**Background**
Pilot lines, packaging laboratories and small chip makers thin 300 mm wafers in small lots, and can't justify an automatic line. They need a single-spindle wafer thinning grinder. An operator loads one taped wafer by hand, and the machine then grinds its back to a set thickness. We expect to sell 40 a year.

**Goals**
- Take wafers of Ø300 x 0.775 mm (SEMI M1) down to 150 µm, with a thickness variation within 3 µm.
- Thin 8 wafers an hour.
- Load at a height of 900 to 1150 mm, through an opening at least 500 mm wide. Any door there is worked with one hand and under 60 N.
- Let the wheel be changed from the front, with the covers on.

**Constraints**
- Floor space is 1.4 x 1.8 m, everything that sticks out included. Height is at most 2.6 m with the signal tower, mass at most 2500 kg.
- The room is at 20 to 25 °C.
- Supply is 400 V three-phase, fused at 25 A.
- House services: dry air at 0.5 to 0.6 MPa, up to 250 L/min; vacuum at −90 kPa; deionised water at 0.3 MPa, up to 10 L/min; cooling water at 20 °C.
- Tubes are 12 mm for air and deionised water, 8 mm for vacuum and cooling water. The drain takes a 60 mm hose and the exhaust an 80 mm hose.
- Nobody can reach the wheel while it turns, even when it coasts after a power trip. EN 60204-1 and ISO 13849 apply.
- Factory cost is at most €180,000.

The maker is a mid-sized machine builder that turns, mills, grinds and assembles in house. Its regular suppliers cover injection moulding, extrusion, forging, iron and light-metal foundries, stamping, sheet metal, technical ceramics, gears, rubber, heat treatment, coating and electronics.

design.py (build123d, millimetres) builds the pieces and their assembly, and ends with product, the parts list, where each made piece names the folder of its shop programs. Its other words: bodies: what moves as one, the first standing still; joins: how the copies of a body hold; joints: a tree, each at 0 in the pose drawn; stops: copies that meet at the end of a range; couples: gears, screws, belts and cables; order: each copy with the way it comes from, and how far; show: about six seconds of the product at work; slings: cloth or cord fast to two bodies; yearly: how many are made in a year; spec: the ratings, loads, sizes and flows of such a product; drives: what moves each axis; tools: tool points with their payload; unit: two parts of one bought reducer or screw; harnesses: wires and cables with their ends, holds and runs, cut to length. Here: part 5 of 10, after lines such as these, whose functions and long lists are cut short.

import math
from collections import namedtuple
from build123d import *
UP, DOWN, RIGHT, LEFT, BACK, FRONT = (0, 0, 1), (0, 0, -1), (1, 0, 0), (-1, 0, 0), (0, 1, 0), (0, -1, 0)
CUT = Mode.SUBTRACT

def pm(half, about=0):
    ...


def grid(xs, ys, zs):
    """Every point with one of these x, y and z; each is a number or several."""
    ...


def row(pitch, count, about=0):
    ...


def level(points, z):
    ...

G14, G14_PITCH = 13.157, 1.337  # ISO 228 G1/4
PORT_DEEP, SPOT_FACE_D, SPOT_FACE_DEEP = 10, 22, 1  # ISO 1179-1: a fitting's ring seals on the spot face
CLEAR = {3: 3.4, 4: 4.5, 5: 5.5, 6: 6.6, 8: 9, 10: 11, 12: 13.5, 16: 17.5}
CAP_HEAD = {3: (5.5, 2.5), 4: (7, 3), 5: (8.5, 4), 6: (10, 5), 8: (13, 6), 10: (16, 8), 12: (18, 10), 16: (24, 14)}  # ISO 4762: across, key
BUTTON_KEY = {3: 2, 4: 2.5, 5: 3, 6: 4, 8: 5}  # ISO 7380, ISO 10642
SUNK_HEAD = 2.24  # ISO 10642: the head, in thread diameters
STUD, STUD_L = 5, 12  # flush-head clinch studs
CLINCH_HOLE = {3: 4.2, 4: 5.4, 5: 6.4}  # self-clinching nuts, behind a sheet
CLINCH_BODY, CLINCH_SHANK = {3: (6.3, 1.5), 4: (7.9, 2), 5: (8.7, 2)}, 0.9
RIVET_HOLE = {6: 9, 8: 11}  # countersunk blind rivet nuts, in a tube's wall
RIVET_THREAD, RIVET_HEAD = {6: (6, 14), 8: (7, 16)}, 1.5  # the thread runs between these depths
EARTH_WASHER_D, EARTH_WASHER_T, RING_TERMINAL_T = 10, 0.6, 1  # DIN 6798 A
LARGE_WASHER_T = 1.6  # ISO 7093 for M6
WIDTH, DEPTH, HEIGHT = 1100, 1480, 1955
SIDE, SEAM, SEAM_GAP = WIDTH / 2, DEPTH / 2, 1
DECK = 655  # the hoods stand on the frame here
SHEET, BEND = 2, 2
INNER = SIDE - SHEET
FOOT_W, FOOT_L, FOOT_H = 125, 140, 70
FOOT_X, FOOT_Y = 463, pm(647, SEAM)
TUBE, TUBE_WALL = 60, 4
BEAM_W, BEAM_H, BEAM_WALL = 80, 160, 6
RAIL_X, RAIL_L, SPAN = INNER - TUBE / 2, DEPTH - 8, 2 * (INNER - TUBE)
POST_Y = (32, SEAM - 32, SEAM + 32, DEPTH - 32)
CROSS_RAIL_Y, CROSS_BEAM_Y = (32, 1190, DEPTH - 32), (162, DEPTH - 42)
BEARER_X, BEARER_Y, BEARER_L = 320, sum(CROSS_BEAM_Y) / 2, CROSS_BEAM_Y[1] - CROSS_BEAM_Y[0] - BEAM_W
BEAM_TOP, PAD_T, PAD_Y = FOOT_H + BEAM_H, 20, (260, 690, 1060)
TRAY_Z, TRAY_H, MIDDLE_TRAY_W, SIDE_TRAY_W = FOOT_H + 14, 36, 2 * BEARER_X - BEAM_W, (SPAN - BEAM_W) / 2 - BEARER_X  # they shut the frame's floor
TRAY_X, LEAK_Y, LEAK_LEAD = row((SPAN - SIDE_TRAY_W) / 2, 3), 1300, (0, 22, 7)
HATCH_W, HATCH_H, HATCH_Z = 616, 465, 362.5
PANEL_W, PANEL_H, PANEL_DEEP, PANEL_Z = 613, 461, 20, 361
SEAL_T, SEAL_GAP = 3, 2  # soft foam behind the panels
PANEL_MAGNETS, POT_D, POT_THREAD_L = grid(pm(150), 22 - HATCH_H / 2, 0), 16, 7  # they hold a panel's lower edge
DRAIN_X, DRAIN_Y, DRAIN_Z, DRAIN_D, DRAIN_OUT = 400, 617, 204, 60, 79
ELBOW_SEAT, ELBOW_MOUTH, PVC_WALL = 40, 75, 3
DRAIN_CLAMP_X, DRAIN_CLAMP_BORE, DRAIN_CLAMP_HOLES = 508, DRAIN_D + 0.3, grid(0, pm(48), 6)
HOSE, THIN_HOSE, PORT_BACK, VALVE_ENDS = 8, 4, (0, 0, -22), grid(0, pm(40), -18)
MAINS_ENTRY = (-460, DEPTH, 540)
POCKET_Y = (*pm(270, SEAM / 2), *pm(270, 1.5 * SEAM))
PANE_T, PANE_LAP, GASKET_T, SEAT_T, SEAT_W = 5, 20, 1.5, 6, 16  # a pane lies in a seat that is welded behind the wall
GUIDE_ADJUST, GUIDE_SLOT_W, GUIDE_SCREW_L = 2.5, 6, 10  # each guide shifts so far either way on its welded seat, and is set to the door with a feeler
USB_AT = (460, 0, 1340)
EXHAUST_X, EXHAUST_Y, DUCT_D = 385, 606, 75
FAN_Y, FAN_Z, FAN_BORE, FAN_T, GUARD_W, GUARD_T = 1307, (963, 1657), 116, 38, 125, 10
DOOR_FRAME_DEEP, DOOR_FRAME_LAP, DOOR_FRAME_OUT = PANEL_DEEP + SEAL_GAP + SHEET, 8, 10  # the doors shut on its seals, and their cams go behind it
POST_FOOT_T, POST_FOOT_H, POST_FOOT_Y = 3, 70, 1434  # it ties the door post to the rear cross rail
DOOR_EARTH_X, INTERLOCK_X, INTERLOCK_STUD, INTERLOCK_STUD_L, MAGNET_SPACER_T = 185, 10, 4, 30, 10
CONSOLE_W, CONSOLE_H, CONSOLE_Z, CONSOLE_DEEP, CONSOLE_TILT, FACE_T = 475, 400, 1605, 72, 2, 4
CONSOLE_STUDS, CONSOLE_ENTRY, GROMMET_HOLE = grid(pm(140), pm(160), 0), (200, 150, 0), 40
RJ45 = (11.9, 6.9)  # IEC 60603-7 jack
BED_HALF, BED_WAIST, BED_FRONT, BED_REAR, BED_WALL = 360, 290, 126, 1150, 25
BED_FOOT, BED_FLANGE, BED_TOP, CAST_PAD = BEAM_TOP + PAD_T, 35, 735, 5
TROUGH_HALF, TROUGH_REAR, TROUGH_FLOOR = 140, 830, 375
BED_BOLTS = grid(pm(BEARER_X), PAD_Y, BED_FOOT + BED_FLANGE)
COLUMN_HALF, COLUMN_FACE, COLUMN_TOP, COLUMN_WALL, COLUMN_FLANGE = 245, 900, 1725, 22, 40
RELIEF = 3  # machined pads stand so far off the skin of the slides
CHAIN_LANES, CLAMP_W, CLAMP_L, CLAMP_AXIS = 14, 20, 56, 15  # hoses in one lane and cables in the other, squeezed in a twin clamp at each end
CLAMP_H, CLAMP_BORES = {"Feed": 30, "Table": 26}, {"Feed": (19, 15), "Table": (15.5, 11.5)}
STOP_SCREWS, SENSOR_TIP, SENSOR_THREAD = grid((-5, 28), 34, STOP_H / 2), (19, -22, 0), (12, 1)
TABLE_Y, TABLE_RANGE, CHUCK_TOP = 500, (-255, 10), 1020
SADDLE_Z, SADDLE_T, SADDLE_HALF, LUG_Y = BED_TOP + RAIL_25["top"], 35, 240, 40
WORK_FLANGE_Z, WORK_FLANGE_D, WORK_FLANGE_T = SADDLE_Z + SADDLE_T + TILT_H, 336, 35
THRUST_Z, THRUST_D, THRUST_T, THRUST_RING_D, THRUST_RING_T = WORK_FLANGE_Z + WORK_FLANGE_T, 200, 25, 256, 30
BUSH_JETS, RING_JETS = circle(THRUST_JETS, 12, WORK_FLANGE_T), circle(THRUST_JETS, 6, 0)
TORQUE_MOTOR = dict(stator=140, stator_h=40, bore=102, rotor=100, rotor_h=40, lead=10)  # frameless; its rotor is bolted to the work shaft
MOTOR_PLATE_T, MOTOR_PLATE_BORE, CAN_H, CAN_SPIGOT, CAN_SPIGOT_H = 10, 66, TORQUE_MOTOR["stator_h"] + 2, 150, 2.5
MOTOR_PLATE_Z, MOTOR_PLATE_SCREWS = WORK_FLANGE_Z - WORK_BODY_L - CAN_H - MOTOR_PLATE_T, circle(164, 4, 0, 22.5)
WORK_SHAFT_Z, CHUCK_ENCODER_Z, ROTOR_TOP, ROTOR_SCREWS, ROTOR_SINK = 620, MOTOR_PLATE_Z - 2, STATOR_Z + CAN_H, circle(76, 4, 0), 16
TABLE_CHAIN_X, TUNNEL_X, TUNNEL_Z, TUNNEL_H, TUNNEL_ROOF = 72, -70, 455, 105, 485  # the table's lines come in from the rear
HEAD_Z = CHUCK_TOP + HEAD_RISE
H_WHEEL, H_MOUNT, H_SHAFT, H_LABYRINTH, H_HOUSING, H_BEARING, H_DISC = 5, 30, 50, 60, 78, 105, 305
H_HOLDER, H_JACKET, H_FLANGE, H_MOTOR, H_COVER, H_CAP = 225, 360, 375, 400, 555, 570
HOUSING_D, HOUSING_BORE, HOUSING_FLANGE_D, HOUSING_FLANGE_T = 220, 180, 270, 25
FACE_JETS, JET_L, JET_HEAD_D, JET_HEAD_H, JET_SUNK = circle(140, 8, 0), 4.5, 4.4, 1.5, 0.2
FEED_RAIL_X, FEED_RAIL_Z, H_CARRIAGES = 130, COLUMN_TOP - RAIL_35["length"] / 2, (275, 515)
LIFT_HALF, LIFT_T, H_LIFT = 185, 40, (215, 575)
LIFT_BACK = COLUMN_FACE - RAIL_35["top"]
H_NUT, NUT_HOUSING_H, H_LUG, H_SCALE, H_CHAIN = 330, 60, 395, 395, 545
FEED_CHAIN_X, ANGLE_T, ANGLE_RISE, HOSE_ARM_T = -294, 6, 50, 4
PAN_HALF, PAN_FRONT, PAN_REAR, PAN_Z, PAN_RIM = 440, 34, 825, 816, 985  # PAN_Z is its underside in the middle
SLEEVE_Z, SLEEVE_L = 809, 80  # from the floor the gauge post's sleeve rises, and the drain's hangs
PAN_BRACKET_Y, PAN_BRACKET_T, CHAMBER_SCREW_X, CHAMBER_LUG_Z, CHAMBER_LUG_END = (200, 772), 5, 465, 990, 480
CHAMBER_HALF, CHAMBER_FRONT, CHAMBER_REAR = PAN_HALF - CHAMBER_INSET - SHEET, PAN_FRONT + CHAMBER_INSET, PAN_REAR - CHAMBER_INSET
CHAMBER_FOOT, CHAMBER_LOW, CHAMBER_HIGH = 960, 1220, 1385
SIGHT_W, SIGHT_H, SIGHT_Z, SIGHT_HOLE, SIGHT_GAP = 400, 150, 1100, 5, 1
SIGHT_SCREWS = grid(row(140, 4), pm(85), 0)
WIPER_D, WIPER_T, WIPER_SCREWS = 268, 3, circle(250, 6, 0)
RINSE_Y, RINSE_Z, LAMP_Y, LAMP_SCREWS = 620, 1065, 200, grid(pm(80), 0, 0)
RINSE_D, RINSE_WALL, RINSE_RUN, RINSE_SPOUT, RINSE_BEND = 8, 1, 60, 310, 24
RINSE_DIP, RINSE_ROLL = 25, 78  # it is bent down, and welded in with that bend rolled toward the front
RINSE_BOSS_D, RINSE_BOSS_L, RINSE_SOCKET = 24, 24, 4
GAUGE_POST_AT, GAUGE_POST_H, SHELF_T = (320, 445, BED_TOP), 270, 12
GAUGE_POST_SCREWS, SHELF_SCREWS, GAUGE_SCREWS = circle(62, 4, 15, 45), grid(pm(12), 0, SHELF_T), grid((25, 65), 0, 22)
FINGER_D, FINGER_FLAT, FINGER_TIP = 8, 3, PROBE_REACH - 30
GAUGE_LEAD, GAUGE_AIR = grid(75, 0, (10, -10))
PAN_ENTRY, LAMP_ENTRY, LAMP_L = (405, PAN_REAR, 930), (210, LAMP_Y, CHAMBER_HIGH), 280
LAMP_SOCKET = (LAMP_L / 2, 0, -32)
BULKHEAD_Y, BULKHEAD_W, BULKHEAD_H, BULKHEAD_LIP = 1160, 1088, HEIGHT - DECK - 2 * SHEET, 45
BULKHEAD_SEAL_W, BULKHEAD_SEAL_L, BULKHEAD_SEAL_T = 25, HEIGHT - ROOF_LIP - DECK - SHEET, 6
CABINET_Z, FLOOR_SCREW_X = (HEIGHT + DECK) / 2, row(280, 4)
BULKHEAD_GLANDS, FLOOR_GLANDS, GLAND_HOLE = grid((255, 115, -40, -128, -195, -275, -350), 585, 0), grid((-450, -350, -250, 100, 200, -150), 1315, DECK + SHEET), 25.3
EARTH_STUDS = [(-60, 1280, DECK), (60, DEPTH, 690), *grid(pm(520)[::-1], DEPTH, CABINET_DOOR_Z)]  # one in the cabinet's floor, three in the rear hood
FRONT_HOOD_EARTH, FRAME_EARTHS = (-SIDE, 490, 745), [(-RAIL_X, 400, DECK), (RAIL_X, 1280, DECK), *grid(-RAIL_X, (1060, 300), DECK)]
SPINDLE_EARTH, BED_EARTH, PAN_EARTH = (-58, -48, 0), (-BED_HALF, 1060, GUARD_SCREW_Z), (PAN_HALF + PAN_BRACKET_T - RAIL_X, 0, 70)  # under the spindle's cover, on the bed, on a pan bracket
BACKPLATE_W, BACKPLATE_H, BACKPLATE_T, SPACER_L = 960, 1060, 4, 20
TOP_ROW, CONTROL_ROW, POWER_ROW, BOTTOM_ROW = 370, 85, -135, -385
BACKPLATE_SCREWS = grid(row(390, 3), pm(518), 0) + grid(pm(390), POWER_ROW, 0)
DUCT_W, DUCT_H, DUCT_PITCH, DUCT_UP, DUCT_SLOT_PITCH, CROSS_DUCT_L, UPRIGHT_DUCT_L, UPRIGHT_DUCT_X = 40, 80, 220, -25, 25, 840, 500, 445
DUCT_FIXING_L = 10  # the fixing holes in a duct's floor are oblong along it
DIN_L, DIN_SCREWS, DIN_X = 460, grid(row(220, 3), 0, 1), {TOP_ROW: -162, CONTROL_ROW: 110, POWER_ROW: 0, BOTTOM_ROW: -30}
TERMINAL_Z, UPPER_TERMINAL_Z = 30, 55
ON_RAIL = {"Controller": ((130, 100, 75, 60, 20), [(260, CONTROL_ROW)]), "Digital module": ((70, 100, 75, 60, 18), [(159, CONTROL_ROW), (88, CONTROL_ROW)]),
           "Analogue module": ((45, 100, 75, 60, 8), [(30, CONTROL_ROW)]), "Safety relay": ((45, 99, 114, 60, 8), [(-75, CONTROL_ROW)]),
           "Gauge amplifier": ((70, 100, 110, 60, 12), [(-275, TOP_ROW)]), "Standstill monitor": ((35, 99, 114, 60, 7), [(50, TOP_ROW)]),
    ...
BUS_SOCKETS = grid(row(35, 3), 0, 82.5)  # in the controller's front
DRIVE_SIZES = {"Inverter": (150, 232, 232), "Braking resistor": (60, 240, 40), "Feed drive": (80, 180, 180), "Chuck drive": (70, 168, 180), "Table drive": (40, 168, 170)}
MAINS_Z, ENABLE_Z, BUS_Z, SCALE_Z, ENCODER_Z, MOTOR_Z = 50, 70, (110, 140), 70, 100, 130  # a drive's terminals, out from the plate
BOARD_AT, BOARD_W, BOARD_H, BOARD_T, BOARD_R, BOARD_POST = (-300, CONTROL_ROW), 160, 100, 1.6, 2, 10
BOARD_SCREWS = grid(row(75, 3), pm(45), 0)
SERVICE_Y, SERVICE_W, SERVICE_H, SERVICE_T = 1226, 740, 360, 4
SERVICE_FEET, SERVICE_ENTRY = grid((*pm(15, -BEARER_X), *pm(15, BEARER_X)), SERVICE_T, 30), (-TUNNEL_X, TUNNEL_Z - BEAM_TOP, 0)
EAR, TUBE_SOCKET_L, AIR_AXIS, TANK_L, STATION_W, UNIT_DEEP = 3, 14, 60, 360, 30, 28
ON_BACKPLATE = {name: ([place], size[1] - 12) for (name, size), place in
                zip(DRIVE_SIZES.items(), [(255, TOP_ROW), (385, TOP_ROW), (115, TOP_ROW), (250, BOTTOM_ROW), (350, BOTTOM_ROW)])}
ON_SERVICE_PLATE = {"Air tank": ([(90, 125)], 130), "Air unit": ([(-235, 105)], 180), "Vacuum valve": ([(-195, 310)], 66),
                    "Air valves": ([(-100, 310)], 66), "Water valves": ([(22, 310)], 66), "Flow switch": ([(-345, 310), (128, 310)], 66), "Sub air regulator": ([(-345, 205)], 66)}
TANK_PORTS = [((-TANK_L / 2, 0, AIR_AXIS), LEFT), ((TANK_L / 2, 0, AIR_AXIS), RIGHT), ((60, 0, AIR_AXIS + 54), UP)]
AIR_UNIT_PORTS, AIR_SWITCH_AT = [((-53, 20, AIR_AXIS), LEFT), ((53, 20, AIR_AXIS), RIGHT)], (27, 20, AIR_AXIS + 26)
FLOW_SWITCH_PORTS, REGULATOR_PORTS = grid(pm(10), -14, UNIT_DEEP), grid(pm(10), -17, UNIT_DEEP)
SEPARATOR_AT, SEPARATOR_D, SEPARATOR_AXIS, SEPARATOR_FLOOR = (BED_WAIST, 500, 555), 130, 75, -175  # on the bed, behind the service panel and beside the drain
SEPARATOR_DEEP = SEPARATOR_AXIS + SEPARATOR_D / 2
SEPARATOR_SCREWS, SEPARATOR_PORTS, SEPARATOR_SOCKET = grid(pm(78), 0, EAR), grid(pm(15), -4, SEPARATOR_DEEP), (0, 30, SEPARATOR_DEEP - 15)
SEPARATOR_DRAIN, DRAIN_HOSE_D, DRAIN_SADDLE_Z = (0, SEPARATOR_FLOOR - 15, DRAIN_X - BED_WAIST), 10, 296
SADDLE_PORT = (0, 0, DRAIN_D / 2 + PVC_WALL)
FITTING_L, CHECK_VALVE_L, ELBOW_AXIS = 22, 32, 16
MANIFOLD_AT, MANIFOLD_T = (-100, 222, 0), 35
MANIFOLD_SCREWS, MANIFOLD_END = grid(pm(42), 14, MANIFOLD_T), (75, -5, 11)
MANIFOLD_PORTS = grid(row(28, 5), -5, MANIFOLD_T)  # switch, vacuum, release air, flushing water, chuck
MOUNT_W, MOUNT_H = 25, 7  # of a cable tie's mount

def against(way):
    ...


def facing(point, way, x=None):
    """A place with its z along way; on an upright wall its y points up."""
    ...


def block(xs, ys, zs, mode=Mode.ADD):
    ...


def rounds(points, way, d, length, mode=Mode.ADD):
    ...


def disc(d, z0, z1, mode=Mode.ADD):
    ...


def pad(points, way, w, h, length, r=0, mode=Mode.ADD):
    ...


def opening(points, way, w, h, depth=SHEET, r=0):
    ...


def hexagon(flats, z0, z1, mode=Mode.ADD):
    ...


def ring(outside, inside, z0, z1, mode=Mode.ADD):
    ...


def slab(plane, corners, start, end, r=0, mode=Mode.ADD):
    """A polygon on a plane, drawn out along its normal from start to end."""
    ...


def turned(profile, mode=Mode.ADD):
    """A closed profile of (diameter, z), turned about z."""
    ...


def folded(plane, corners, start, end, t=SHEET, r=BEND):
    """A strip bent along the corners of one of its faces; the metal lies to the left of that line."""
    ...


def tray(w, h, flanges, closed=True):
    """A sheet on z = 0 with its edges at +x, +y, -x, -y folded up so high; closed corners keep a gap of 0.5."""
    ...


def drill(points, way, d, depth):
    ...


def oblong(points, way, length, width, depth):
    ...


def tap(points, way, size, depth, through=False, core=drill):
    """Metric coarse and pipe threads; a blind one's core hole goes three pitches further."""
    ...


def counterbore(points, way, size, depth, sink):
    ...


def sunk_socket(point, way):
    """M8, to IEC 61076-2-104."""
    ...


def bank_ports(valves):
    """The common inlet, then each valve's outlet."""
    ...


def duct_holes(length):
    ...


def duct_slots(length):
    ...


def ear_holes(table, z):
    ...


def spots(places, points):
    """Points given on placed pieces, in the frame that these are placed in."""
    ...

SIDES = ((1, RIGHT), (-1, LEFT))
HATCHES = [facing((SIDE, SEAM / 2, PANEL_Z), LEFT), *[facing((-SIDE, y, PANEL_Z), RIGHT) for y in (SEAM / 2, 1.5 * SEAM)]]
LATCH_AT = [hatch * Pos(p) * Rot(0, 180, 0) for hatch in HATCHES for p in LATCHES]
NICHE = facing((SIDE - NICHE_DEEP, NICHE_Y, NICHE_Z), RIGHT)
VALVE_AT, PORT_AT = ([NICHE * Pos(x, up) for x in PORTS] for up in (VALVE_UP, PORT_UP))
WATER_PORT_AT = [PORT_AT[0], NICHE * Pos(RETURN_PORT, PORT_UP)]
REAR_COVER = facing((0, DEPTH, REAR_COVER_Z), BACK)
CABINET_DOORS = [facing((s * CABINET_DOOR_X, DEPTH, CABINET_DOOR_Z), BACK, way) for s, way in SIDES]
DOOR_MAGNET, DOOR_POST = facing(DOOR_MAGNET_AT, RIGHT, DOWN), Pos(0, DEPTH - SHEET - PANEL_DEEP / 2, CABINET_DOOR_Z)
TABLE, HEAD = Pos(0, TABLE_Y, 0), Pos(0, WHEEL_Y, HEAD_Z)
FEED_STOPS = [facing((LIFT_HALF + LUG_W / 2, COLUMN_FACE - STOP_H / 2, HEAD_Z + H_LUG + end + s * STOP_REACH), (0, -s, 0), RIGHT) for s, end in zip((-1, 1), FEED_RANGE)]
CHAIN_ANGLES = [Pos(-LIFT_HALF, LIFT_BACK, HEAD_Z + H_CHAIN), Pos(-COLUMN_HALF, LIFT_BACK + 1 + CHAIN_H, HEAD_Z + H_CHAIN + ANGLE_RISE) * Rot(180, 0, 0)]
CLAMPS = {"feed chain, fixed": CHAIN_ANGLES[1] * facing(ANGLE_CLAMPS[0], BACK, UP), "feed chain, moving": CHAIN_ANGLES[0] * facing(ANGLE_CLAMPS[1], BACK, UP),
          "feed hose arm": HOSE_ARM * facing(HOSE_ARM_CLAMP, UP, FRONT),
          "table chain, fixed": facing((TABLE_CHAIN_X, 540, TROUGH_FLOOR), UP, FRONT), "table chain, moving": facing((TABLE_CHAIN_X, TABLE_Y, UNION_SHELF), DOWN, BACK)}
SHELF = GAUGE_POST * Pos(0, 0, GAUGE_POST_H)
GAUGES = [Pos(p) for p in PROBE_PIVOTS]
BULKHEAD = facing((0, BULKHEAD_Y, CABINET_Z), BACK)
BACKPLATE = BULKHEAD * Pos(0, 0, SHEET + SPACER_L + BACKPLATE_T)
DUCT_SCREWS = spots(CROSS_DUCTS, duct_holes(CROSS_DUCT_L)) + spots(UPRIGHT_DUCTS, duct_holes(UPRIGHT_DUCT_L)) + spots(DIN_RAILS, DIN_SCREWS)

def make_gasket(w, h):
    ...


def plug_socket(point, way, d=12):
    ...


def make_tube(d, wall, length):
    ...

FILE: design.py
def make_rinse_pipe():
    """Its mouth is over the wafer, in front of the wheel; the jet lands about 50 from the wafer's centre."""
    with BuildPart() as pipe:
        with BuildLine():
            FilletPolyline((0, 0), (RINSE_RUN, 0), Vector(RINSE_RUN, 0) + Vector(RINSE_SPOUT, 0).rotate(Axis.Y, RINSE_DIP), radius=RINSE_BEND)
        with BuildSketch(Plane.YZ):
            Circle(RINSE_D / 2)
            Circle(RINSE_D / 2 - RINSE_WALL, mode=CUT)
        sweep()
    return pipe.part


def make_rinse_boss():
    with BuildPart() as boss:
        disc(RINSE_BOSS_D, 0, RINSE_BOSS_L)
        chamfer(boss.edges().group_by(Axis.Z)[-1], 0.5)
        disc(RINSE_D + 0.1, 0, RINSE_BOSS_L, CUT)
        tap([(0, 0, RINSE_BOSS_L)], DOWN, G14, PORT_DEEP)
    return boss.part


def make_sight_gasket():
    with BuildPart() as gasket:
        add(make_gasket(SIGHT_W, SIGHT_H))
        drill(SIGHT_SCREWS, UP, CLEAR[4], GASKET_T)
    return gasket.part


def make_sight_pane():
    with BuildPart() as pane:
        pad([(0, 0, 0)], UP, SIGHT_W + 40, SIGHT_H + 40, PANE_T, 8)
        drill(SIGHT_SCREWS, UP, SIGHT_HOLE, PANE_T)
    return pane.part


def make_duct_collar():
    return make_tube(DUCT_D + 5, SHEET, 40)


def make_mist_duct():
    return make_tube(DUCT_D, PVC_WALL, HEIGHT + 10 - CHAMBER_LOW - 2)


def make_spindle_wiper():
    with BuildPart() as wiper:
        ring(WIPER_D, HOUSING_D, 0, WIPER_T)
        drill(WIPER_SCREWS, UP, CLEAR[4], WIPER_T)
    return wiper.part


def make_wiper_ring():
    with BuildPart() as clamp:
        ring(WIPER_D, HOUSING_D + 12, 0, SHEET)
        drill(WIPER_SCREWS, UP, CLEAR[4], SHEET)
    return clamp.part


def make_chamber_lamp():
    with BuildPart() as lamp:
        rounds([LAMP_SOCKET], LEFT, 40, LAMP_L)
        pad(LAMP_SCREWS, DOWN, 20, 30, 20, 3)
        drill(LAMP_SCREWS, DOWN, 5, 10)
        sunk_socket(LAMP_SOCKET, RIGHT)
    return lamp.part


def make_drain_coupling():
    with BuildPart() as coupling:
        ring(DRAIN_D + 10, DRAIN_D - 0.4, -35, 35)
    return coupling.part


def make_hose_clip(d):
    with BuildPart() as clip:
        ring(d + 1, d - 0.4, -6, 6)
        rounds([(d / 2 + 4, -10, 0)], BACK, 8, 24)  # worm and its housing
    return clip.part


def make_drain_pipe():
    foot = DRAIN_Z + ELBOW_SEAT
    with BuildPart() as pipe:
        add(make_tube(DRAIN_D, PVC_WALL, SLEEVE_Z - SLEEVE_L - 4 - foot))
        drill([(0, 0, DRAIN_SADDLE_Z - foot)], FRONT, DRAIN_HOSE_D - 2, DRAIN_D)
    return pipe.part


def make_drain_saddle():
    """Takes the separator's hose into the drain pipe."""
    with BuildPart() as saddle:
        rounds([(0, -15, 0)], BACK, DRAIN_D + 2 * PVC_WALL, 30)
        split(bisect_by=Plane.XY.offset(DRAIN_D / 4))
        disc(DRAIN_HOSE_D + 6, DRAIN_D / 4, SADDLE_PORT[2])
        drain_socket(SADDLE_PORT, UP)
        drill([(0, -15, 0)], BACK, DRAIN_D + 0.1, 30)
        disc(DRAIN_HOSE_D - 2, 0, DRAIN_D, CUT)
    return saddle.part


def make_drain_elbow():
    with BuildPart() as elbow:
        with BuildLine(Plane.XZ):
            FilletPolyline((0, ELBOW_MOUTH), (0, 0), (ELBOW_MOUTH, 0), radius=ELBOW_SEAT - 2)
        with BuildSketch(Plane.XY.offset(ELBOW_MOUTH)):
            Circle(DRAIN_D / 2 + 4)
            Circle(DRAIN_D / 2 - 3, mode=CUT)
        sweep()
        drill([(0, 0, ELBOW_SEAT)], UP, DRAIN_D + 0.1, ELBOW_MOUTH)
        drill([(ELBOW_SEAT, 0, 0)], RIGHT, DRAIN_D + 0.1, ELBOW_MOUTH)
    return elbow.part


def make_drain_stub():
    tip = SIDE + DRAIN_OUT - DRAIN_X - ELBOW_SEAT
    with BuildPart() as stub:
        turned([(52, 0), (DRAIN_D, 0), (DRAIN_D, tip - 26), (DRAIN_D + 3, tip - 23), (DRAIN_D + 3, tip - 2), (DRAIN_D, tip), (52, tip)])  # hose bead
    return stub.part


def make_drain_clamp():
    rise = DRAIN_Z - FOOT_H - TUBE
    with BuildPart() as clamp:
        with BuildSketch(Plane.YZ) as side:
            Rectangle(116, 6, align=(Align.CENTER, Align.MIN))
            Rectangle(30, rise, align=(Align.CENTER, Align.MIN))
            with Locations((0, rise)):
                Circle(DRAIN_D / 2 + 6)
            fillet([corner for corner in side.vertices() if abs(abs(corner.X) - 15) < 0.01 and corner.Y > 1], 10)
        extrude(amount=10, both=True)
        drill([(-10, 0, rise)], RIGHT, DRAIN_CLAMP_BORE, 20)
        drill(DRAIN_CLAMP_HOLES, DOWN, CLEAR[6], 6)
    return clamp.part


def make_gauge_post():
    with BuildPart() as post:
        turned([(0, 0), (80, 0), (80, 15), (44, 15), (44, GAUGE_POST_H), (0, GAUGE_POST_H)])
        drill(GAUGE_POST_SCREWS, DOWN, CLEAR[6], 15)
        tap(level(SHELF_SCREWS, GAUGE_POST_H), DOWN, 6, 14)
    return post.part


def make_post_boot():
    with BuildPart() as boot:
        turned([(DRAIN_D - 0.6, -15), (DRAIN_D + 10, -15), (DRAIN_D + 10, 2), (50, 15), (50, 30), (43.4, 30), (43.4, 13), (DRAIN_D - 0.6, 1)])
    return boot.part


def make_gauge_shelf():
    with BuildPart() as shelf:
        pad([(-17, 0, 0)], UP, 96, 92, SHELF_T, 5)
        counterbore(SHELF_SCREWS, DOWN, 6, SHELF_T, 6.5)
        tap(level(spots([SHELF.inverse() * gauge for gauge in GAUGES], GAUGE_SCREWS), 0), UP, 4, SHELF_T, through=True)
    return shelf.part


def make_gauge_case():
    with BuildPart() as case:
        pad([(30, 0, -23)], UP, 90, 40, 45, 4)
        block((-15, 10), pm(8.1), pm(12), CUT)
        tube_ports([GAUGE_AIR], RIGHT, THIN_HOSE)
        drill([(0, -15.1, 0)], BACK, 6.05, 30.2)
        counterbore(GAUGE_SCREWS, DOWN, 4, 45, 4)
    return case.part


def make_gauge_rocker():
    with BuildPart() as rocker:
        block((-30, 6), pm(8), pm(6))
        rounds([(0, -15, 0)], BACK, 6, 30)
        drill([(-30, 0, 0)], RIGHT, 6, 12)
    return rocker.part


def make_probe_finger():
    with BuildPart() as finger:
        turned([(0, -10), (4.6, -10), (6, -9.3), (6, -2), (4.6, -2), (4.6, 0), (FINGER_D, 0), (FINGER_D, FINGER_TIP + 6), (0, FINGER_TIP + 6)])
        block(pm(FINGER_D), (FINGER_FLAT, FINGER_D), pm(6, FINGER_TIP), CUT)  # for the lock nut
        tap([(0, -FINGER_D / 2, FINGER_TIP)], BACK, 3, FINGER_D, through=True)
    return finger.part


def make_probe_tip():
    with BuildPart() as tip:
        turned([(0, 0), (0.6, 0), (3, 3), (3, 28), (0, 28)])
    return tip.part


# ================================================================ Electrical cabinet
def make_cabinet_floor():
    front, rear = BULKHEAD_Y, DEPTH - 2 * SHEET
    with BuildPart() as floor:
        with Locations((0, -front, -DECK)):
            block(pm(SPAN / 2 - 2), (front, rear), (DECK, DECK + SHEET))
            drill(grid(FLOOR_SCREW_X, CROSS_RAIL_Y[1:], DECK) + [(0, POST_FOOT_Y, DECK)], UP, CLEAR[6], SHEET)
            drill(FLOOR_GLANDS, DOWN, GLAND_HOLE, SHEET)
            drill(EARTH_STUDS[:1], UP, STUD, SHEET)
    return floor.part


def make_bulkhead():
    with BuildPart() as bulkhead:
        tray(BULKHEAD_W, BULKHEAD_H, [BULKHEAD_LIP] * 4, closed=False)
        drill(grid(FLOOR_SCREW_X, -BULKHEAD_H / 2, CROSS_RAIL_Y[1] - BULKHEAD_Y), BACK, CLEAR[6], SHEET)
        drill(grid(FLOOR_SCREW_X, BULKHEAD_H / 2, CROSS_RAIL_Y[1] - BULKHEAD_Y), FRONT, CLINCH_HOLE[4], SHEET)
        drill(BACKPLATE_SCREWS, UP, CLEAR[6], SHEET)
        drill(BULKHEAD_GLANDS, UP, GLAND_HOLE, SHEET)
    return bulkhead.part


def make_bulkhead_seal():
    """The hood squeezes it by a third, so that the cabinet's fans draw no air from the machine's room. Drawn squeezed"""
    with BuildPart() as seal:
        pad([(0, 0, 0)], UP, BULKHEAD_SEAL_W, BULKHEAD_SEAL_L, INNER - BULKHEAD_W / 2 + 0.3)
    return seal.part


def make_backplate():
    with BuildPart() as plate:
        pad([(0, 0, 0)], DOWN, BACKPLATE_W, BACKPLATE_H, BACKPLATE_T, 5)
        drill(BACKPLATE_SCREWS, DOWN, CLEAR[6], BACKPLATE_T)
        tap(level(DUCT_SCREWS, 0) + ear_holes(ON_BACKPLATE, 0), DOWN, 4, BACKPLATE_T, through=True)
        tap(spots([Pos(BOARD_AT)], BOARD_SCREWS), DOWN, 3, BACKPLATE_T, through=True)
    return plate.part


def make_duct(length, branches=()):
    with BuildPart() as duct:
        block(pm(length / 2), pm(DUCT_W / 2), (0, DUCT_H))
        block(pm(length / 2), pm(DUCT_W / 2 + 0.6), (DUCT_H - 2, DUCT_H))  # beads for the lid
        block(pm(length / 2), pm(DUCT_W / 2 - 1.5), (2, DUCT_H), CUT)
        opening(grid(duct_slots(length), 0, 8), UP, 15, DUCT_W + 2, DUCT_H)
        for x in branches:  # its fingers are broken out where another duct meets it
            opening([(x, DUCT_W / 2, 2)], UP, DUCT_W, 6, DUCT_H)
        oblong(duct_holes(length), DOWN, DUCT_FIXING_L, CLEAR[4], 2)
    return duct.part


def make_duct_lid(length):
    with BuildPart() as lid:
        block(pm(length / 2), pm(DUCT_W / 2 + 2), (DUCT_H - 4, DUCT_H + 1.5))
        block(pm(length / 2), pm(DUCT_W / 2 + 0.7), (DUCT_H - 2.1, DUCT_H), CUT)
        block(pm(length / 2), pm(DUCT_W / 2 + 0.1), (DUCT_H - 4, DUCT_H), CUT)
    return lid.part


def make_din_rail():
    with BuildPart() as rail:  # EN 60715 TH35 x 7.5
        half = [(13.5, 0), (13.5, 6.5), (17.5, 6.5), (17.5, 7.5), (12.5, 7.5), (12.5, 1)]
        slab(Plane.YZ, half + [(-y, z) for y, z in half[::-1]], *pm(DIN_L / 2))
        drill(DIN_SCREWS, DOWN, CLEAR[4], 1)
    return rail.part


def make_rail_device(name):
    """A unit that snaps on a top-hat rail, with a row of terminals above and below."""
    w, h, deep, nose, poles = ON_RAIL[name][0]
    with BuildPart() as device:
        block(pm(w / 2), pm(h / 2), (4, 7.5 + 0.75 * deep))
        block(pm(w / 2), pm(nose / 2), (4, 7.5 + deep))
        block(pm(w / 2), pm(17.6), (6.4, 7.5), CUT)
        block(pm(w / 2), pm(17), (4, 7.5), CUT)
        for s in (-1, 1):
            opening(grid(row(w / poles, poles), s * h / 2, (TERMINAL_Z, UPPER_TERMINAL_Z) if name == "Contactor" else TERMINAL_Z), (0, -s, 0), 0.7 * w / poles, 6, 6)
        if name == "Controller":
            opening(BUS_SOCKETS, DOWN, *RJ45, 14)
    return device.part


def ears(pitch, w=16):
    pad([(0, 0, 0)], UP, w, pitch + 12, EAR, 2)
    drill(grid(0, pm(pitch / 2), 0), UP, CLEAR[4], EAR)

def outer_side(drive):
    return 1 if ON_BACKPLATE[drive][0][0][1] == TOP_ROW else -1


def make_drive(name):
    """Mains, enable and bus come in on the side toward the ducts; the motor's cables leave on the other."""
    w, h, deep = DRIVE_SIZES[name]
    s = outer_side(name)
    with BuildPart() as drive:
        ears(h - 12, w)
        pad([(0, 0, 0)], UP, w, h - 24, deep, 2)
        opening(grid(row(10, int(w // 10) - 1), -h / 2, 23), BACK, 6, 34, h)  # heat sink
        with Locations(*[facing(p, BACK) for p in grid(row(50, 1 + w // 100), h / 2 - 12, 23)]):  # fans draw the air up through it
            ring(36, 14, -12, 0, CUT)
        opening([(0, 0.25 * h, deep)], DOWN, 0.6 * w, 0.15 * h, 1)  # display
        opening(grid(0, -s * (h / 2 - 12), (MAINS_Z, ENABLE_Z)), (0, s, 0), min(w - 6, 50), 7, 6)
        opening(grid(0, -s * (h / 2 - 12), BUS_Z), (0, s, 0), *RJ45, 14)
        opening(grid(0, s * (h / 2 - 12), (SCALE_Z, ENCODER_Z, MOTOR_Z)), (0, -s, 0), min(w - 6, 50), 7, 6)
    return drive.part


def make_braking_resistor():
    w, h, deep = DRIVE_SIZES["Braking resistor"]
    with BuildPart() as resistor:
        ears(h - 12, w)
        pad([(0, 0, 0)], UP, w, h - 24, deep, 2)
        opening(grid(row(8, 6), 0, deep), DOWN, 4, h, 3)
    return resistor.part


def make_interface_board():
    with BuildPart() as board:
        pad([(0, 0, 0)], UP, BOARD_W, BOARD_H, BOARD_T, BOARD_R)
        drill(BOARD_SCREWS, UP, 3.2, BOARD_T)
    return board.part


def make_board_post():
    with BuildPart() as post:
        hexagon(5.5, 0, BOARD_POST)
        disc(3, -6, 0)
        disc(3, BOARD_POST - 7, BOARD_POST, CUT)
    return post.part


def make_cable_gland(thread, flats, bore):
    with BuildPart() as gland:
        disc(thread, -10, 28)
        fillet(gland.edges().group_by(Axis.Z)[-1], 3)
        hexagon(flats, 0, 6)
        hexagon(flats, 11, 22)
        disc(bore, -10, 28, CUT)  # its insert, as tightened
    return gland.part


def make_frame_stud():
    with BuildPart() as stud:
        add(make_stud())
        disc(EARTH_WASHER_D + 2, 0, SHEET)
    return stud.part


def make_earth_washer():
    """Its teeth bite through the coat, under a ring terminal; drawn pressed flat"""
    with BuildPart() as washer:
        with BuildSketch():
            Circle(EARTH_WASHER_D / 2)
            Circle((STUD + 0.3) / 2, mode=CUT)
            with PolarLocations(EARTH_WASHER_D / 2, 11):
                Rectangle(2.6, 0.4, mode=CUT)
        extrude(amount=EARTH_WASHER_T)
    return washer.part


def make_tie_mount():
    with BuildPart() as mount:
        pad([(0, 0, 0)], UP, MOUNT_W, MOUNT_W, 2, 2)
        block(pm(6), pm(5), (0, MOUNT_H))
        block(pm(3), pm(5), (2, 4.5), CUT)
    return mount.part


# ================================================================ Air, water and vacuum
def make_service_plate():
    with BuildPart() as plate:
        folded(Plane.YZ, [(0, 50), (0, -SERVICE_T), (SERVICE_H, -SERVICE_T)], *pm(SERVICE_W / 2), SERVICE_T, SERVICE_T)
        drill(SERVICE_FEET, FRONT, CLEAR[6], SERVICE_T)
        tap(ear_holes(ON_SERVICE_PLATE, 0) + level(spots([Pos(MANIFOLD_AT)], MANIFOLD_SCREWS), 0), DOWN, 4, SERVICE_T, through=True)
        drill([SERVICE_ENTRY], DOWN, GROMMET_HOLE, SERVICE_T)
    return plate.part


def tube_ports(points, way, tube=HOSE):
    """Push-in sockets that come with a unit."""
    rounds(points, way, tube + 6, TUBE_SOCKET_L)
    drill(points, way, tube, TUBE_SOCKET_L)


def drain_socket(point, way):
    """A push-in socket with the end of the drain hose in it"""
    rounds([point], way, DRAIN_HOSE_D + 6, TUBE_SOCKET_L)
    drill([point], way, DRAIN_HOSE_D - 2, TUBE_SOCKET_L)


def make_air_tank():
    with BuildPart() as tank:
        rounds([(-TANK_L / 2, 0, AIR_AXIS)], RIGHT, 110, TANK_L)
        fillet(tank.edges().filter_by(GeomType.CIRCLE), 35)
        offset(amount=-2, mode=CUT)
        ears(ON_SERVICE_PLATE["Air tank"][1], 60)
        block(pm(30), pm(12), (0, 6.5))
        for foot, way in TANK_PORTS:
            tube_ports([foot], way)
            drill([foot], against(way), HOSE - 2, 5)
    return tank.part


def make_air_unit():
    """Filter-regulator with its gauge, and a mist separator beside it."""
    with BuildPart() as unit:
        ears(ON_SERVICE_PLATE["Air unit"][1], 30)
        block(pm(15), pm(20, 20), (0, AIR_AXIS))
        block(pm(53), pm(20, 20), pm(26, AIR_AXIS))
        rounds(grid(pm(27), 0, AIR_AXIS), FRONT, 46, 80)
        rounds(grid(pm(27), -80, AIR_AXIS), FRONT, 12, 12)  # drain cocks
        rounds([(-27, 40, AIR_AXIS)], BACK, 36, 42)
        rounds([(-27, 20, AIR_AXIS + 26)], UP, 38, 16)
        for foot, way in AIR_UNIT_PORTS:
            tube_ports([foot], way)
            drill([foot], against(way), HOSE - 2, 53)
        drill([AIR_SWITCH_AT], DOWN, G14, PORT_DEEP)
        drill([AIR_SWITCH_AT], DOWN, 3, 26)
    return unit.part


def make_water_separator():
    """Whenever the chuck's vacuum is off, its own valve shuts the supply and vents the bowl, and the water runs out through the check valve. Valves and float inside are left out"""
    with BuildPart() as separator:
        pad([(0, 0, 0)], UP, SEPARATOR_D + 50, 30, EAR, 3)
        drill(SEPARATOR_SCREWS, DOWN, CLEAR[6], EAR)
        pad([(0, 0, 0)], UP, 60, 30, SEPARATOR_DEEP)  # head
        rounds([(0, 15, SEPARATOR_AXIS)], FRONT, SEPARATOR_D, 15 - SEPARATOR_FLOOR)
        drill([(0, 3, SEPARATOR_AXIS)], FRONT, SEPARATOR_D - 8, -1 - SEPARATOR_FLOOR)
        pad([SEPARATOR_SOCKET], DOWN, 30, 30, 60, 3)  # solenoid
        plug_socket(SEPARATOR_SOCKET, UP)
        tube_ports(SEPARATOR_PORTS, UP)
        drill(SEPARATOR_PORTS, DOWN, HOSE - 2, 12)
        rounds([SEPARATOR_DRAIN], BACK, 26, 15)  # check valve
        drain_socket(SEPARATOR_DRAIN, FRONT)
        drill([SEPARATOR_DRAIN], BACK, DRAIN_HOSE_D - 2, 20)
    return separator.part


def make_valve_bank(*outlets):
    """Solenoid valves on a common base, with one inlet and one socket for their coils."""
    inlet, *ports = bank_ports(len(outlets))
    with BuildPart() as bank:
        ears(ON_SERVICE_PLATE["Air valves"][1])
        block(pm(STATION_W / 2 - inlet[0]), pm(27), (0, UNIT_DEEP))
        pad([(x, -y, z) for x, y, z in ports], UP, STATION_W - 3, 26, 30, 3)
        plug_socket((inlet[0], -inlet[1], UNIT_DEEP), UP)
        for foot, tube in zip([inlet, *ports], (HOSE, *outlets)):
            tube_ports([foot], UP, tube)
            drill([foot], DOWN, tube - 2, 16)
        drill([(inlet[0] - 4, inlet[1], 12)], RIGHT, HOSE, STATION_W * len(outlets) + 8)
    return bank.part


def make_water_valves():
    """Under each valve a needle with a lock nut sets its flow."""
    with BuildPart() as bank:
        add(make_valve_bank(HOSE, HOSE, HOSE))
        with Locations(*[facing((x, -27, UNIT_DEEP / 2 + 4), FRONT) for x, _, _ in bank_ports(3)[1:]]):
            hexagon(10, 0, 3)
            disc(5, 3, 8)
            disc(12, 8, 16)
    return bank.part


def make_flow_switch():
    with BuildPart() as switch:
        ears(ON_SERVICE_PLATE["Flow switch"][1])
        block(pm(20), pm(27), (0, UNIT_DEEP))
        plug_socket((0, 14, UNIT_DEEP), UP)
        tube_ports(FLOW_SWITCH_PORTS, UP)
        drill(FLOW_SWITCH_PORTS, DOWN, HOSE - 2, 16)
        drill([(-14, -14, 12)], RIGHT, HOSE, 28)
    return switch.part


def make_sub_air_regulator():
    with BuildPart() as regulator:
        ears(ON_SERVICE_PLATE["Sub air regulator"][1])
        block(pm(20), pm(27), (0, UNIT_DEEP))
        rounds([(0, 10, UNIT_DEEP)], UP, 24, 12)
        rounds([(0, 10, UNIT_DEEP + 12)], UP, 29, 22)  # knob, pushed in to lock
        tube_ports(REGULATOR_PORTS, UP)
        drill(REGULATOR_PORTS, DOWN, HOSE - 2, 16)
        drill([(-14, REGULATOR_PORTS[0][1], 12)], RIGHT, HOSE, 28)
    return regulator.part


def make_pressure_switch():
    with BuildPart() as switch:
        disc(G14, -8, 0)
        hexagon(22, 0, 10)
        disc(22, 10, 45)
        plug_socket((0, 0, 45), UP)
        disc(3, -8, 4, CUT)
    return switch.part


def make_chuck_manifold():
    with BuildPart() as manifold:
        block(pm(MANIFOLD_END[0]), pm(20), (0, MANIFOLD_T))
        drill([MANIFOLD_END], LEFT, G14 - G14_PITCH, 137)
        tap([MANIFOLD_END], LEFT, G14, PORT_DEEP)
        tap(MANIFOLD_PORTS, DOWN, G14, PORT_DEEP)
        drill(MANIFOLD_PORTS, DOWN, 8, MANIFOLD_T - MANIFOLD_END[2])
        drill(MANIFOLD_SCREWS, DOWN, CLEAR[4], MANIFOLD_T)
    return manifold.part


def make_push_in_fitting(length=FITTING_L):
    with BuildPart() as fitting:
        disc(G14, -8, 0)
        hexagon(17, 0, 7)
        disc(14, 7, length)
        disc(HOSE - 2, -8, length, CUT)
        disc(HOSE, length - 16, length, CUT)
    return fitting.part


def make_push_in_elbow():
    """The hose leaves along x."""
    with BuildPart() as elbow:
        disc(G14, -8, 0)
        hexagon(17, 0, 7)
        disc(15, 7, ELBOW_AXIS + 8)
        rounds([(0, 0, ELBOW_AXIS)], RIGHT, 14, FITTING_L)
        disc(HOSE - 1, -8, ELBOW_AXIS + 4, CUT)
        drill([(FITTING_L, 0, ELBOW_AXIS)], LEFT, HOSE - 2, FITTING_L)
        drill([(FITTING_L, 0, ELBOW_AXIS)], LEFT, HOSE, 12)
    return elbow.part


def make_manifold_plug():
    with BuildPart() as plug:
        disc(G14, -8, 0)
        disc(18, 0, 3)
        hexagon(6, -4, 3, CUT)
    return plug.part


# ================================================================ Standard fasteners and seals
def make_screw(standard, size, length):
    with BuildPart() as screw:
        disc(size, -length, 0)
        chamfer(screw.edges().group_by(Axis.Z)[0], 0.12 * size)
        if standard == "ISO4762":
            disc(CAP_HEAD[size][0], 0, size)
            hexagon(CAP_HEAD[size][1], 0.45 * size, size, CUT)
        elif standard == "ISO7380":
            turned([(0, 0), (1.9 * size, 0), (1.9 * size, 0.08 * size), (1.72 * size, 0.22 * size), (0.85 * size, 0.55 * size), (0, 0.55 * size)])
            hexagon(BUTTON_KEY[size], 0.15 * size, size, CUT)
        elif standard == "ISO10642":
            turned([(0, -0.62 * size), (size, -0.62 * size), (SUNK_HEAD * size, 0), (0, 0)])
            hexagon(BUTTON_KEY[size], -0.45 * size, 0, CUT)
        else:
            hexagon(size / 2, -0.4 * size, 0, CUT)
    return screw.part


def make_guide_screw():
    """ISO 7380-2: its collar bridges the guide's slot."""
    with BuildPart() as screw:
        add(make_screw(BUTTON, 5, GUIDE_SCREW_L))
        ring(11.8, 5, 0, 1)
    return screw.part


def make_stud(size=STUD, length=STUD_L):
    with BuildPart() as stud:
        disc(size, 0, length)
        chamfer(stud.edges().group_by(Axis.Z)[-1], 0.12 * size)
    return stud.part


def make_clinch_nut(size):
    d, high = CLINCH_BODY[size]
    with BuildPart() as nut:
        ring(d, size, 0, high)
        ring(CLINCH_HOLE[size], size, -CLINCH_SHANK, 0)
    return nut.part


def make_rivet_nut(size):
    """As set, without the fold of its neck behind the wall"""
    body, (neck, length) = RIVET_HOLE[size], RIVET_THREAD[size]
    with BuildPart() as nut:
        turned([(size + 1, 0), (body + 2 * RIVET_HEAD, 0), (body, -RIVET_HEAD), (body, -length), (size, -length), (size, -neck), (size + 1, -neck)])
    return nut.part


def make_dowel(d, length):
    with BuildPart() as dowel:
        disc(d, 0, length)
        chamfer(dowel.edges().filter_by(GeomType.CIRCLE), 0.5)
    return dowel.part


def make_large_washer():
    with BuildPart() as washer:
        ring(18, 6.4, 0, LARGE_WASHER_T)
    return washer.part


def make_o_ring(bore, cord):
    with BuildPart() as seal:
        Torus((bore + cord) / 2, cord / 2)
    return seal.part


# ================================================================ Where every copy sits
def at(points, way=UP, on=Location()):
    """A place at each of these points, its z along way; the points are given on one datum or on several."""
    return [datum * facing(p, way) for datum in (on if isinstance(on, list) else [on]) for p in points]


def over(on, z, way=UP):
    return at(grid(0, 0, z), way, on)


def around(on, d, count, z, start=0):
    """Places on a round face, their z pointing out of it."""
    return at([(d / 2, 0, z)], RIGHT, [on * Rot(0, 0, start + 360 * k / count) for k in range(count)])


PANEL_STOPS = at([(0, HATCH_Z - PANEL_Z, PANEL_DEEP + SEAL_GAP)], UP, HATCHES)
DRAIN_COUPLING, POST_BOOT = Pos(DRAIN_X, DRAIN_Y, SLEEVE_Z - SLEEVE_L - 2), Pos(*GAUGE_POST_AT[:2], SLEEVE_Z + SLEEVE_L)
USB, BOARD = facing(USB_AT, FRONT), BACKPLATE * Pos(BOARD_AT)
CHUCK_ROTOR = TABLE * Pos(0, 0, ROTOR_TOP - TORQUE_MOTOR["rotor_h"])
ENCODERS = [HEAD * Pos(0, 0, H_CAP), TABLE * facing((0, 0, MOTOR_PLATE_Z), DOWN, LEFT)]
MOTOR_PLATE, THRUST_RING = TABLE * Pos(0, 0, MOTOR_PLATE_Z), TABLE * Pos(0, 0, THRUST_Z + THRUST_T)
READER_BRACKET = Pos(-LIFT_HALF, LIFT_BACK, HEAD_Z + H_SCALE)
PAN_BRACKETS = [facing((s * RAIL_X, y, DECK), UP, way) for s, way in SIDES for y in PAN_BRACKET_Y]
CHAMBER_LUGS = [facing((s * CHAMBER_SCREW_X, y, CHAMBER_LUG_Z), UP, way) for s, way in SIDES for y in PAN_BRACKET_Y]
POCKET_FLOORS = at(grid(pm(RAIL_X), POCKET_Y[:2], DECK) + grid(pm(RAIL_X), POCKET_Y[2:], DECK))
TOP_GLANDS, BOTTOM_GLANDS = at(BULKHEAD_GLANDS, DOWN, BULKHEAD), at(level(FLOOR_GLANDS, DECK), DOWN)
MAINS_GLAND, PAN_GLAND, LAMP_GLAND = facing(MAINS_ENTRY, BACK), facing(PAN_ENTRY, BACK), Pos(LAMP_ENTRY)
EARTH_POINTS = at(EARTH_STUDS[:1]) + at(EARTH_STUDS[1:], FRONT) + at([(DOOR_EARTH_X, 0, 0)], DOWN, CABINET_DOORS) + at([FRONT_HOOD_EARTH], RIGHT) + at(FRAME_EARTHS)
EARTH_SCREWS = at(level([SPINDLE_EARTH], H_COVER), DOWN, HEAD) + at([BED_EARTH], LEFT) + at([PAN_EARTH], RIGHT, PAN_BRACKETS[2])
DOOR_MAGNETS = [door * DOOR_MAGNET * Pos(0, 0, MAGNET_SPACER_T) for door in CABINET_DOORS]
GLANDS = ("Large gland", "Medium gland", "Small gland", "Lamp gland", "Motor gland")
CEILING, RAIL_FACE, RAIL_Z, TROUGH_TIES = HEIGHT - SHEET, SPAN / 2, DECK - TUBE / 2, (775, 630, 535)
# Rows of cable ties: the copy that their mounts are stuck to, its face, the way of the bundle, its thickness, and the places.
TIES = {
    "bed rear": ("Bed-1", BACK, RIGHT, 16, grid((175, 65, -65, -200), BED_REAR, 560)),
    "service plate": ("Service plate-1", BACK, RIGHT, 16, [(-320, SERVICE_Y, 470)]),
    "hose riser": ("Bulkhead-1", FRONT, UP, 20, grid(-420, BULKHEAD_Y, row(300, 4, 1210))),
    "rinse": ("Left chamber side-1", LEFT, BACK, 8, [(-CHAMBER_HALF - SHEET, 770, RINSE_Z)]),
    "reader": ("Chain angle-1", BACK, UP, 5, spots(CHAIN_ANGLES[:1], [(-25, 0, 40)])),
    "encoder": ("Chain angle-1", FRONT, UP, 5, spots(CHAIN_ANGLES[:1], [(-26, -ANGLE_T, 100)])),
    "trough cables": ("Bed-1", UP, BACK, 12, grid(TUNNEL_X - CHAIN_LANES, TROUGH_TIES, TROUGH_FLOOR)),
    "trough hoses": ("Bed-1", UP, BACK, 16, grid(TUNNEL_X + CHAIN_LANES, TROUGH_TIES, TROUGH_FLOOR)),
    "trough turn": ("Bed-1", UP, RIGHT, 15, grid((TUNNEL_X + TABLE_CHAIN_X) / 2, pm(-CHAIN_LANES, 460), TROUGH_FLOOR)),
    "chuck motor": ("Chuck motor plate-1", UP, BACK, 15, spots([MOTOR_PLATE], grid(112, (15, 72), MOTOR_PLATE_T))),
    "left rail": ("Top rail-1", RIGHT, BACK, 12, [(-RAIL_FACE, 1000, RAIL_Z)]),
    "right rail": ("Top rail-2", LEFT, BACK, 7, grid(RAIL_FACE, row(300, 3, 700), RAIL_Z)),
    "sensor riser": ("Bulkhead-1", FRONT, UP, 9, grid(450, BULKHEAD_Y, row(300, 4, 1250))),
    "gauge riser": ("Bulkhead-1", FRONT, UP, 9, grid(340, BULKHEAD_Y, row(300, 3, 1400))),
    "pan": ("Pan-1", LEFT, BACK, 10, grid(PAN_HALF - SHEET, (640, 720), PAN_ENTRY[2])),
    "bed flange": ("Bed-1", RIGHT, BACK, 8, [(BED_HALF, 1060, 712)]),
    "cross rail": ("Cross rail-1", BACK, RIGHT, 8, [(280, CROSS_RAIL_Y[1] + TUBE / 2, RAIL_Z)]),
    "lamp": ("Chamber roof-1", UP, BACK, 4, [*grid(LAMP_ENTRY[0], (280, 370), CHAMBER_HIGH), *grid(270, row(115, 3, 675), CHAMBER_LOW)]),
    "column": ("Column-1", RIGHT, UP, 7, grid(COLUMN_HALF, 1020, row(150, 3, 1475))),
    "column sensors": ("Column-1", RIGHT, BACK, 4, grid(COLUMN_HALF, 955, [stop.position.Z + s * SENSOR_TIP[1] for s, stop in zip((-1, 1), FEED_STOPS)])),
    "console wall": ("Console box-1", LEFT, UP, 13, grid(CONSOLE_W / 2 - SHEET, -35, (1660, 1510))),
    "console floor": ("Console box-1", UP, RIGHT, 8, grid((*row(100, 3), 165), -28, CONSOLE_Z - CONSOLE_H / 2 + SHEET)),
    "console, front roof": ("Front roof-1", DOWN, BACK, 15, grid(130, (220, 560), CEILING)),
    "console, rear roof": ("Rear roof-1", DOWN, BACK, 15, [(130, 900, CEILING)]),
    "door switch": ("Front hood-1", BACK, UP, 6, grid(515, SHEET, row(300, 3, 1420))),
    "door, front roof": ("Front roof-1", DOWN, BACK, 11, grid(280, (220, 560), CEILING)),
    "door, rear roof": ("Rear roof-1", DOWN, BACK, 11, [(280, 900, CEILING)]),
    "usb": ("Front hood-1", BACK, UP, 4, grid(USB_AT[0], SHEET, row(140, 3, 1565))),
    "ethernet": ("Backplate-1", BACK, UP, 6, spots([BACKPLATE], [(155, 490, 0)])),
    "strain relief": ("Backplate-1", BACK, UP, 12, spots([BACKPLATE], [(x, 500, 0) for x, _, _ in BULKHEAD_GLANDS[2:]])),
    "fans": ("Rear hood-1", LEFT, BACK, 4, grid(INNER, 1260, (FAN_Z[0] - 120, FAN_Z[1] + 120))),
    "fan 1": ("Backplate-1", BACK, RIGHT, 4, spots([BACKPLATE], grid((-455, -310), -465, 0))),
    "fan 2": ("Backplate-1", BACK, RIGHT, 4, spots([BACKPLATE], [(-455, 470, 0)])),
    "earth": ("Cabinet floor-1", UP, BACK, 5, grid(0, (1295, 1395), DECK + SHEET)),
    "tunnel": ("Bed-1", DOWN, BACK, 16, grid(pm(13, TUNNEL_X), BED_REAR - BED_WALL / 2, TUNNEL_ROOF)),
    "under cross rail": ("Cross rail-1", DOWN, BACK, 12, grid((-465, 405), CROSS_RAIL_Y[1], DECK - TUBE)),
    "rear rail, water": ("Cross rail-2", DOWN, RIGHT, 8, grid(row(-120, 3, 230), CROSS_RAIL_Y[2], DECK - TUBE)),
    "rear rail, leaks": ("Cross rail-2", DOWN, RIGHT, 9, grid((-400, -260), CROSS_RAIL_Y[2], DECK - TUBE)),
    "rear beam": ("Cross beam-2", UP, RIGHT, 7, grid(row(-145, 6, -30), CROSS_BEAM_Y[1], BEAM_TOP)),
    "rear post": ("Post-4", RIGHT, UP, 9, grid(-RAIL_FACE, POST_Y[3], row(90, 3, 410))),
    "bed foot": ("Bed-1", RIGHT, BACK, 8, [(BED_HALF, 1090, BED_FOOT + BED_FLANGE / 2)]),
    "supply": ("Rear hood-1", RIGHT, UP, 14, grid(-INNER, FAN_Y, (*pm(74, FAN_Z[0]), 1145))),
    "tower": ("Front roof-1", DOWN, RIGHT, 5, grid((460, 345), 130, CEILING)),
    "door post": ("Door frame-1", FRONT, UP, 7, grid(0, DEPTH - DOOR_FRAME_DEEP, (1355, 1210, *row(-110, 4, 910)))),
    "interlocks": ("Cabinet floor-1", UP, BACK, 8, [(-45, 1375, DECK + SHEET), (-100, 1280, DECK + SHEET)]),
    "frame earth": ("Cabinet floor-1", UP, RIGHT, 5, grid(row(130, 3, 270), 1240, DECK + SHEET)),
    "middle post": ("Post-7", LEFT, BACK, 16, [(RAIL_FACE, POST_Y[2], 570)]),
    "head grease": ("Lift plate-1", BACK, RIGHT, 4, [(-FEED_RAIL_X, LIFT_BACK, 1505)]),
    "nut grease": ("Saddle-1", DOWN, RIGHT, 4, [(-148, TABLE_Y + 65, SADDLE_Z + RELIEF)]),
    "saddle grease": ("Saddle-1", DOWN, BACK, 4, [(118, TABLE_Y, SADDLE_Z + RELIEF)]),
}
MOUNTS = [(name, copy, facing(p, face, way)) for name, (copy, face, way, _, points) in TIES.items() for p in points]
AXIS_CLAMPS = {axis: [place for name, place in CLAMPS.items() if name.startswith(axis.lower())] for axis in CLAMP_H}
JETS = {"Bearing ring": at(level(FACE_JETS, H_BEARING + JET_SUNK), DOWN, HEAD) + at(level(FACE_JETS, H_DISC - JET_SUNK), UP, HEAD),
        "Work bush": at(level(BUSH_JETS, WORK_FLANGE_Z + WORK_FLANGE_T - JET_SUNK), UP, TABLE), "Thrust ring": at(level(RING_JETS, JET_SUNK), DOWN, THRUST_RING)}
TABLE_COUPLING, FEED_COUPLING = (40, 44, 14), (55, 69, 27)  # across, long, hub

PLACES = {
    # Frame and skirts
    "Sill": [facing((s * RAIL_X, SEAM, FOOT_H + TUBE / 2), UP, way) for s, way in SIDES[::-1]],
    "Top rail": at(grid(pm(RAIL_X), SEAM, DECK - TUBE / 2)),
    "Post": at(grid(pm(RAIL_X), POST_Y, HATCH_Z)),
    "Front rail": at(grid(0, CROSS_RAIL_Y[0], DECK - TUBE / 2)),
    "Cross rail": at(grid(0, CROSS_RAIL_Y[1:], DECK - TUBE / 2)),
    "Cross beam": at(grid(0, CROSS_BEAM_Y, FOOT_H + BEAM_H / 2)),
    "Bearer": at(grid(pm(BEARER_X), BEARER_Y, FOOT_H + BEAM_H / 2)),
    "Bed pad": at(level(BED_BOLTS, BEAM_TOP)),
    "Middle tray": at(grid(TRAY_X[1], BEARER_Y, TRAY_Z)),
    "Side tray": at(grid(TRAY_X[::2], BEARER_Y, TRAY_Z)),
    "Leak sensor": at(grid(TRAY_X, LEAK_Y, TRAY_Z + SHEET)),
    "Levelling foot": [facing((x, y, 0), UP, way) for y, way in zip(FOOT_Y, (RIGHT, LEFT)) for x in pm(FOOT_X)],
    "Front skirt": [Pos(0, 0, FOOT_H)],
    "Rear skirt": [Pos(0, DEPTH, FOOT_H)],
    "Knee liner": [Pos(0, 0, FOOT_H)],
    "Panel stop": PANEL_STOPS,
    "Panel seal": over(PANEL_STOPS, 0, DOWN),
    "Panel magnet": at(PANEL_MAGNETS, DOWN, PANEL_STOPS),
    "Service panel": HATCHES[:1],
    "Side panel": HATCHES[1:],
    "Latch housing": LATCH_AT,
    "Latch lever": LATCH_AT,
    "Latch bracket": LATCH_AT,
    "Rear cover": [REAR_COVER],
    # Utility niche
    "Niche liner": over(NICHE, -2 * SHEET),
    "Utility plate": [NICHE],
    "Valve body": VALVE_AT,
    "Valve stem": VALVE_AT,
    "Valve handle": VALVE_AT,
    "Valve nut": VALVE_AT,
    "Cooling port": WATER_PORT_AT,
    "Cooling port nut": WATER_PORT_AT,
    "Vacuum port": PORT_AT[1:2],
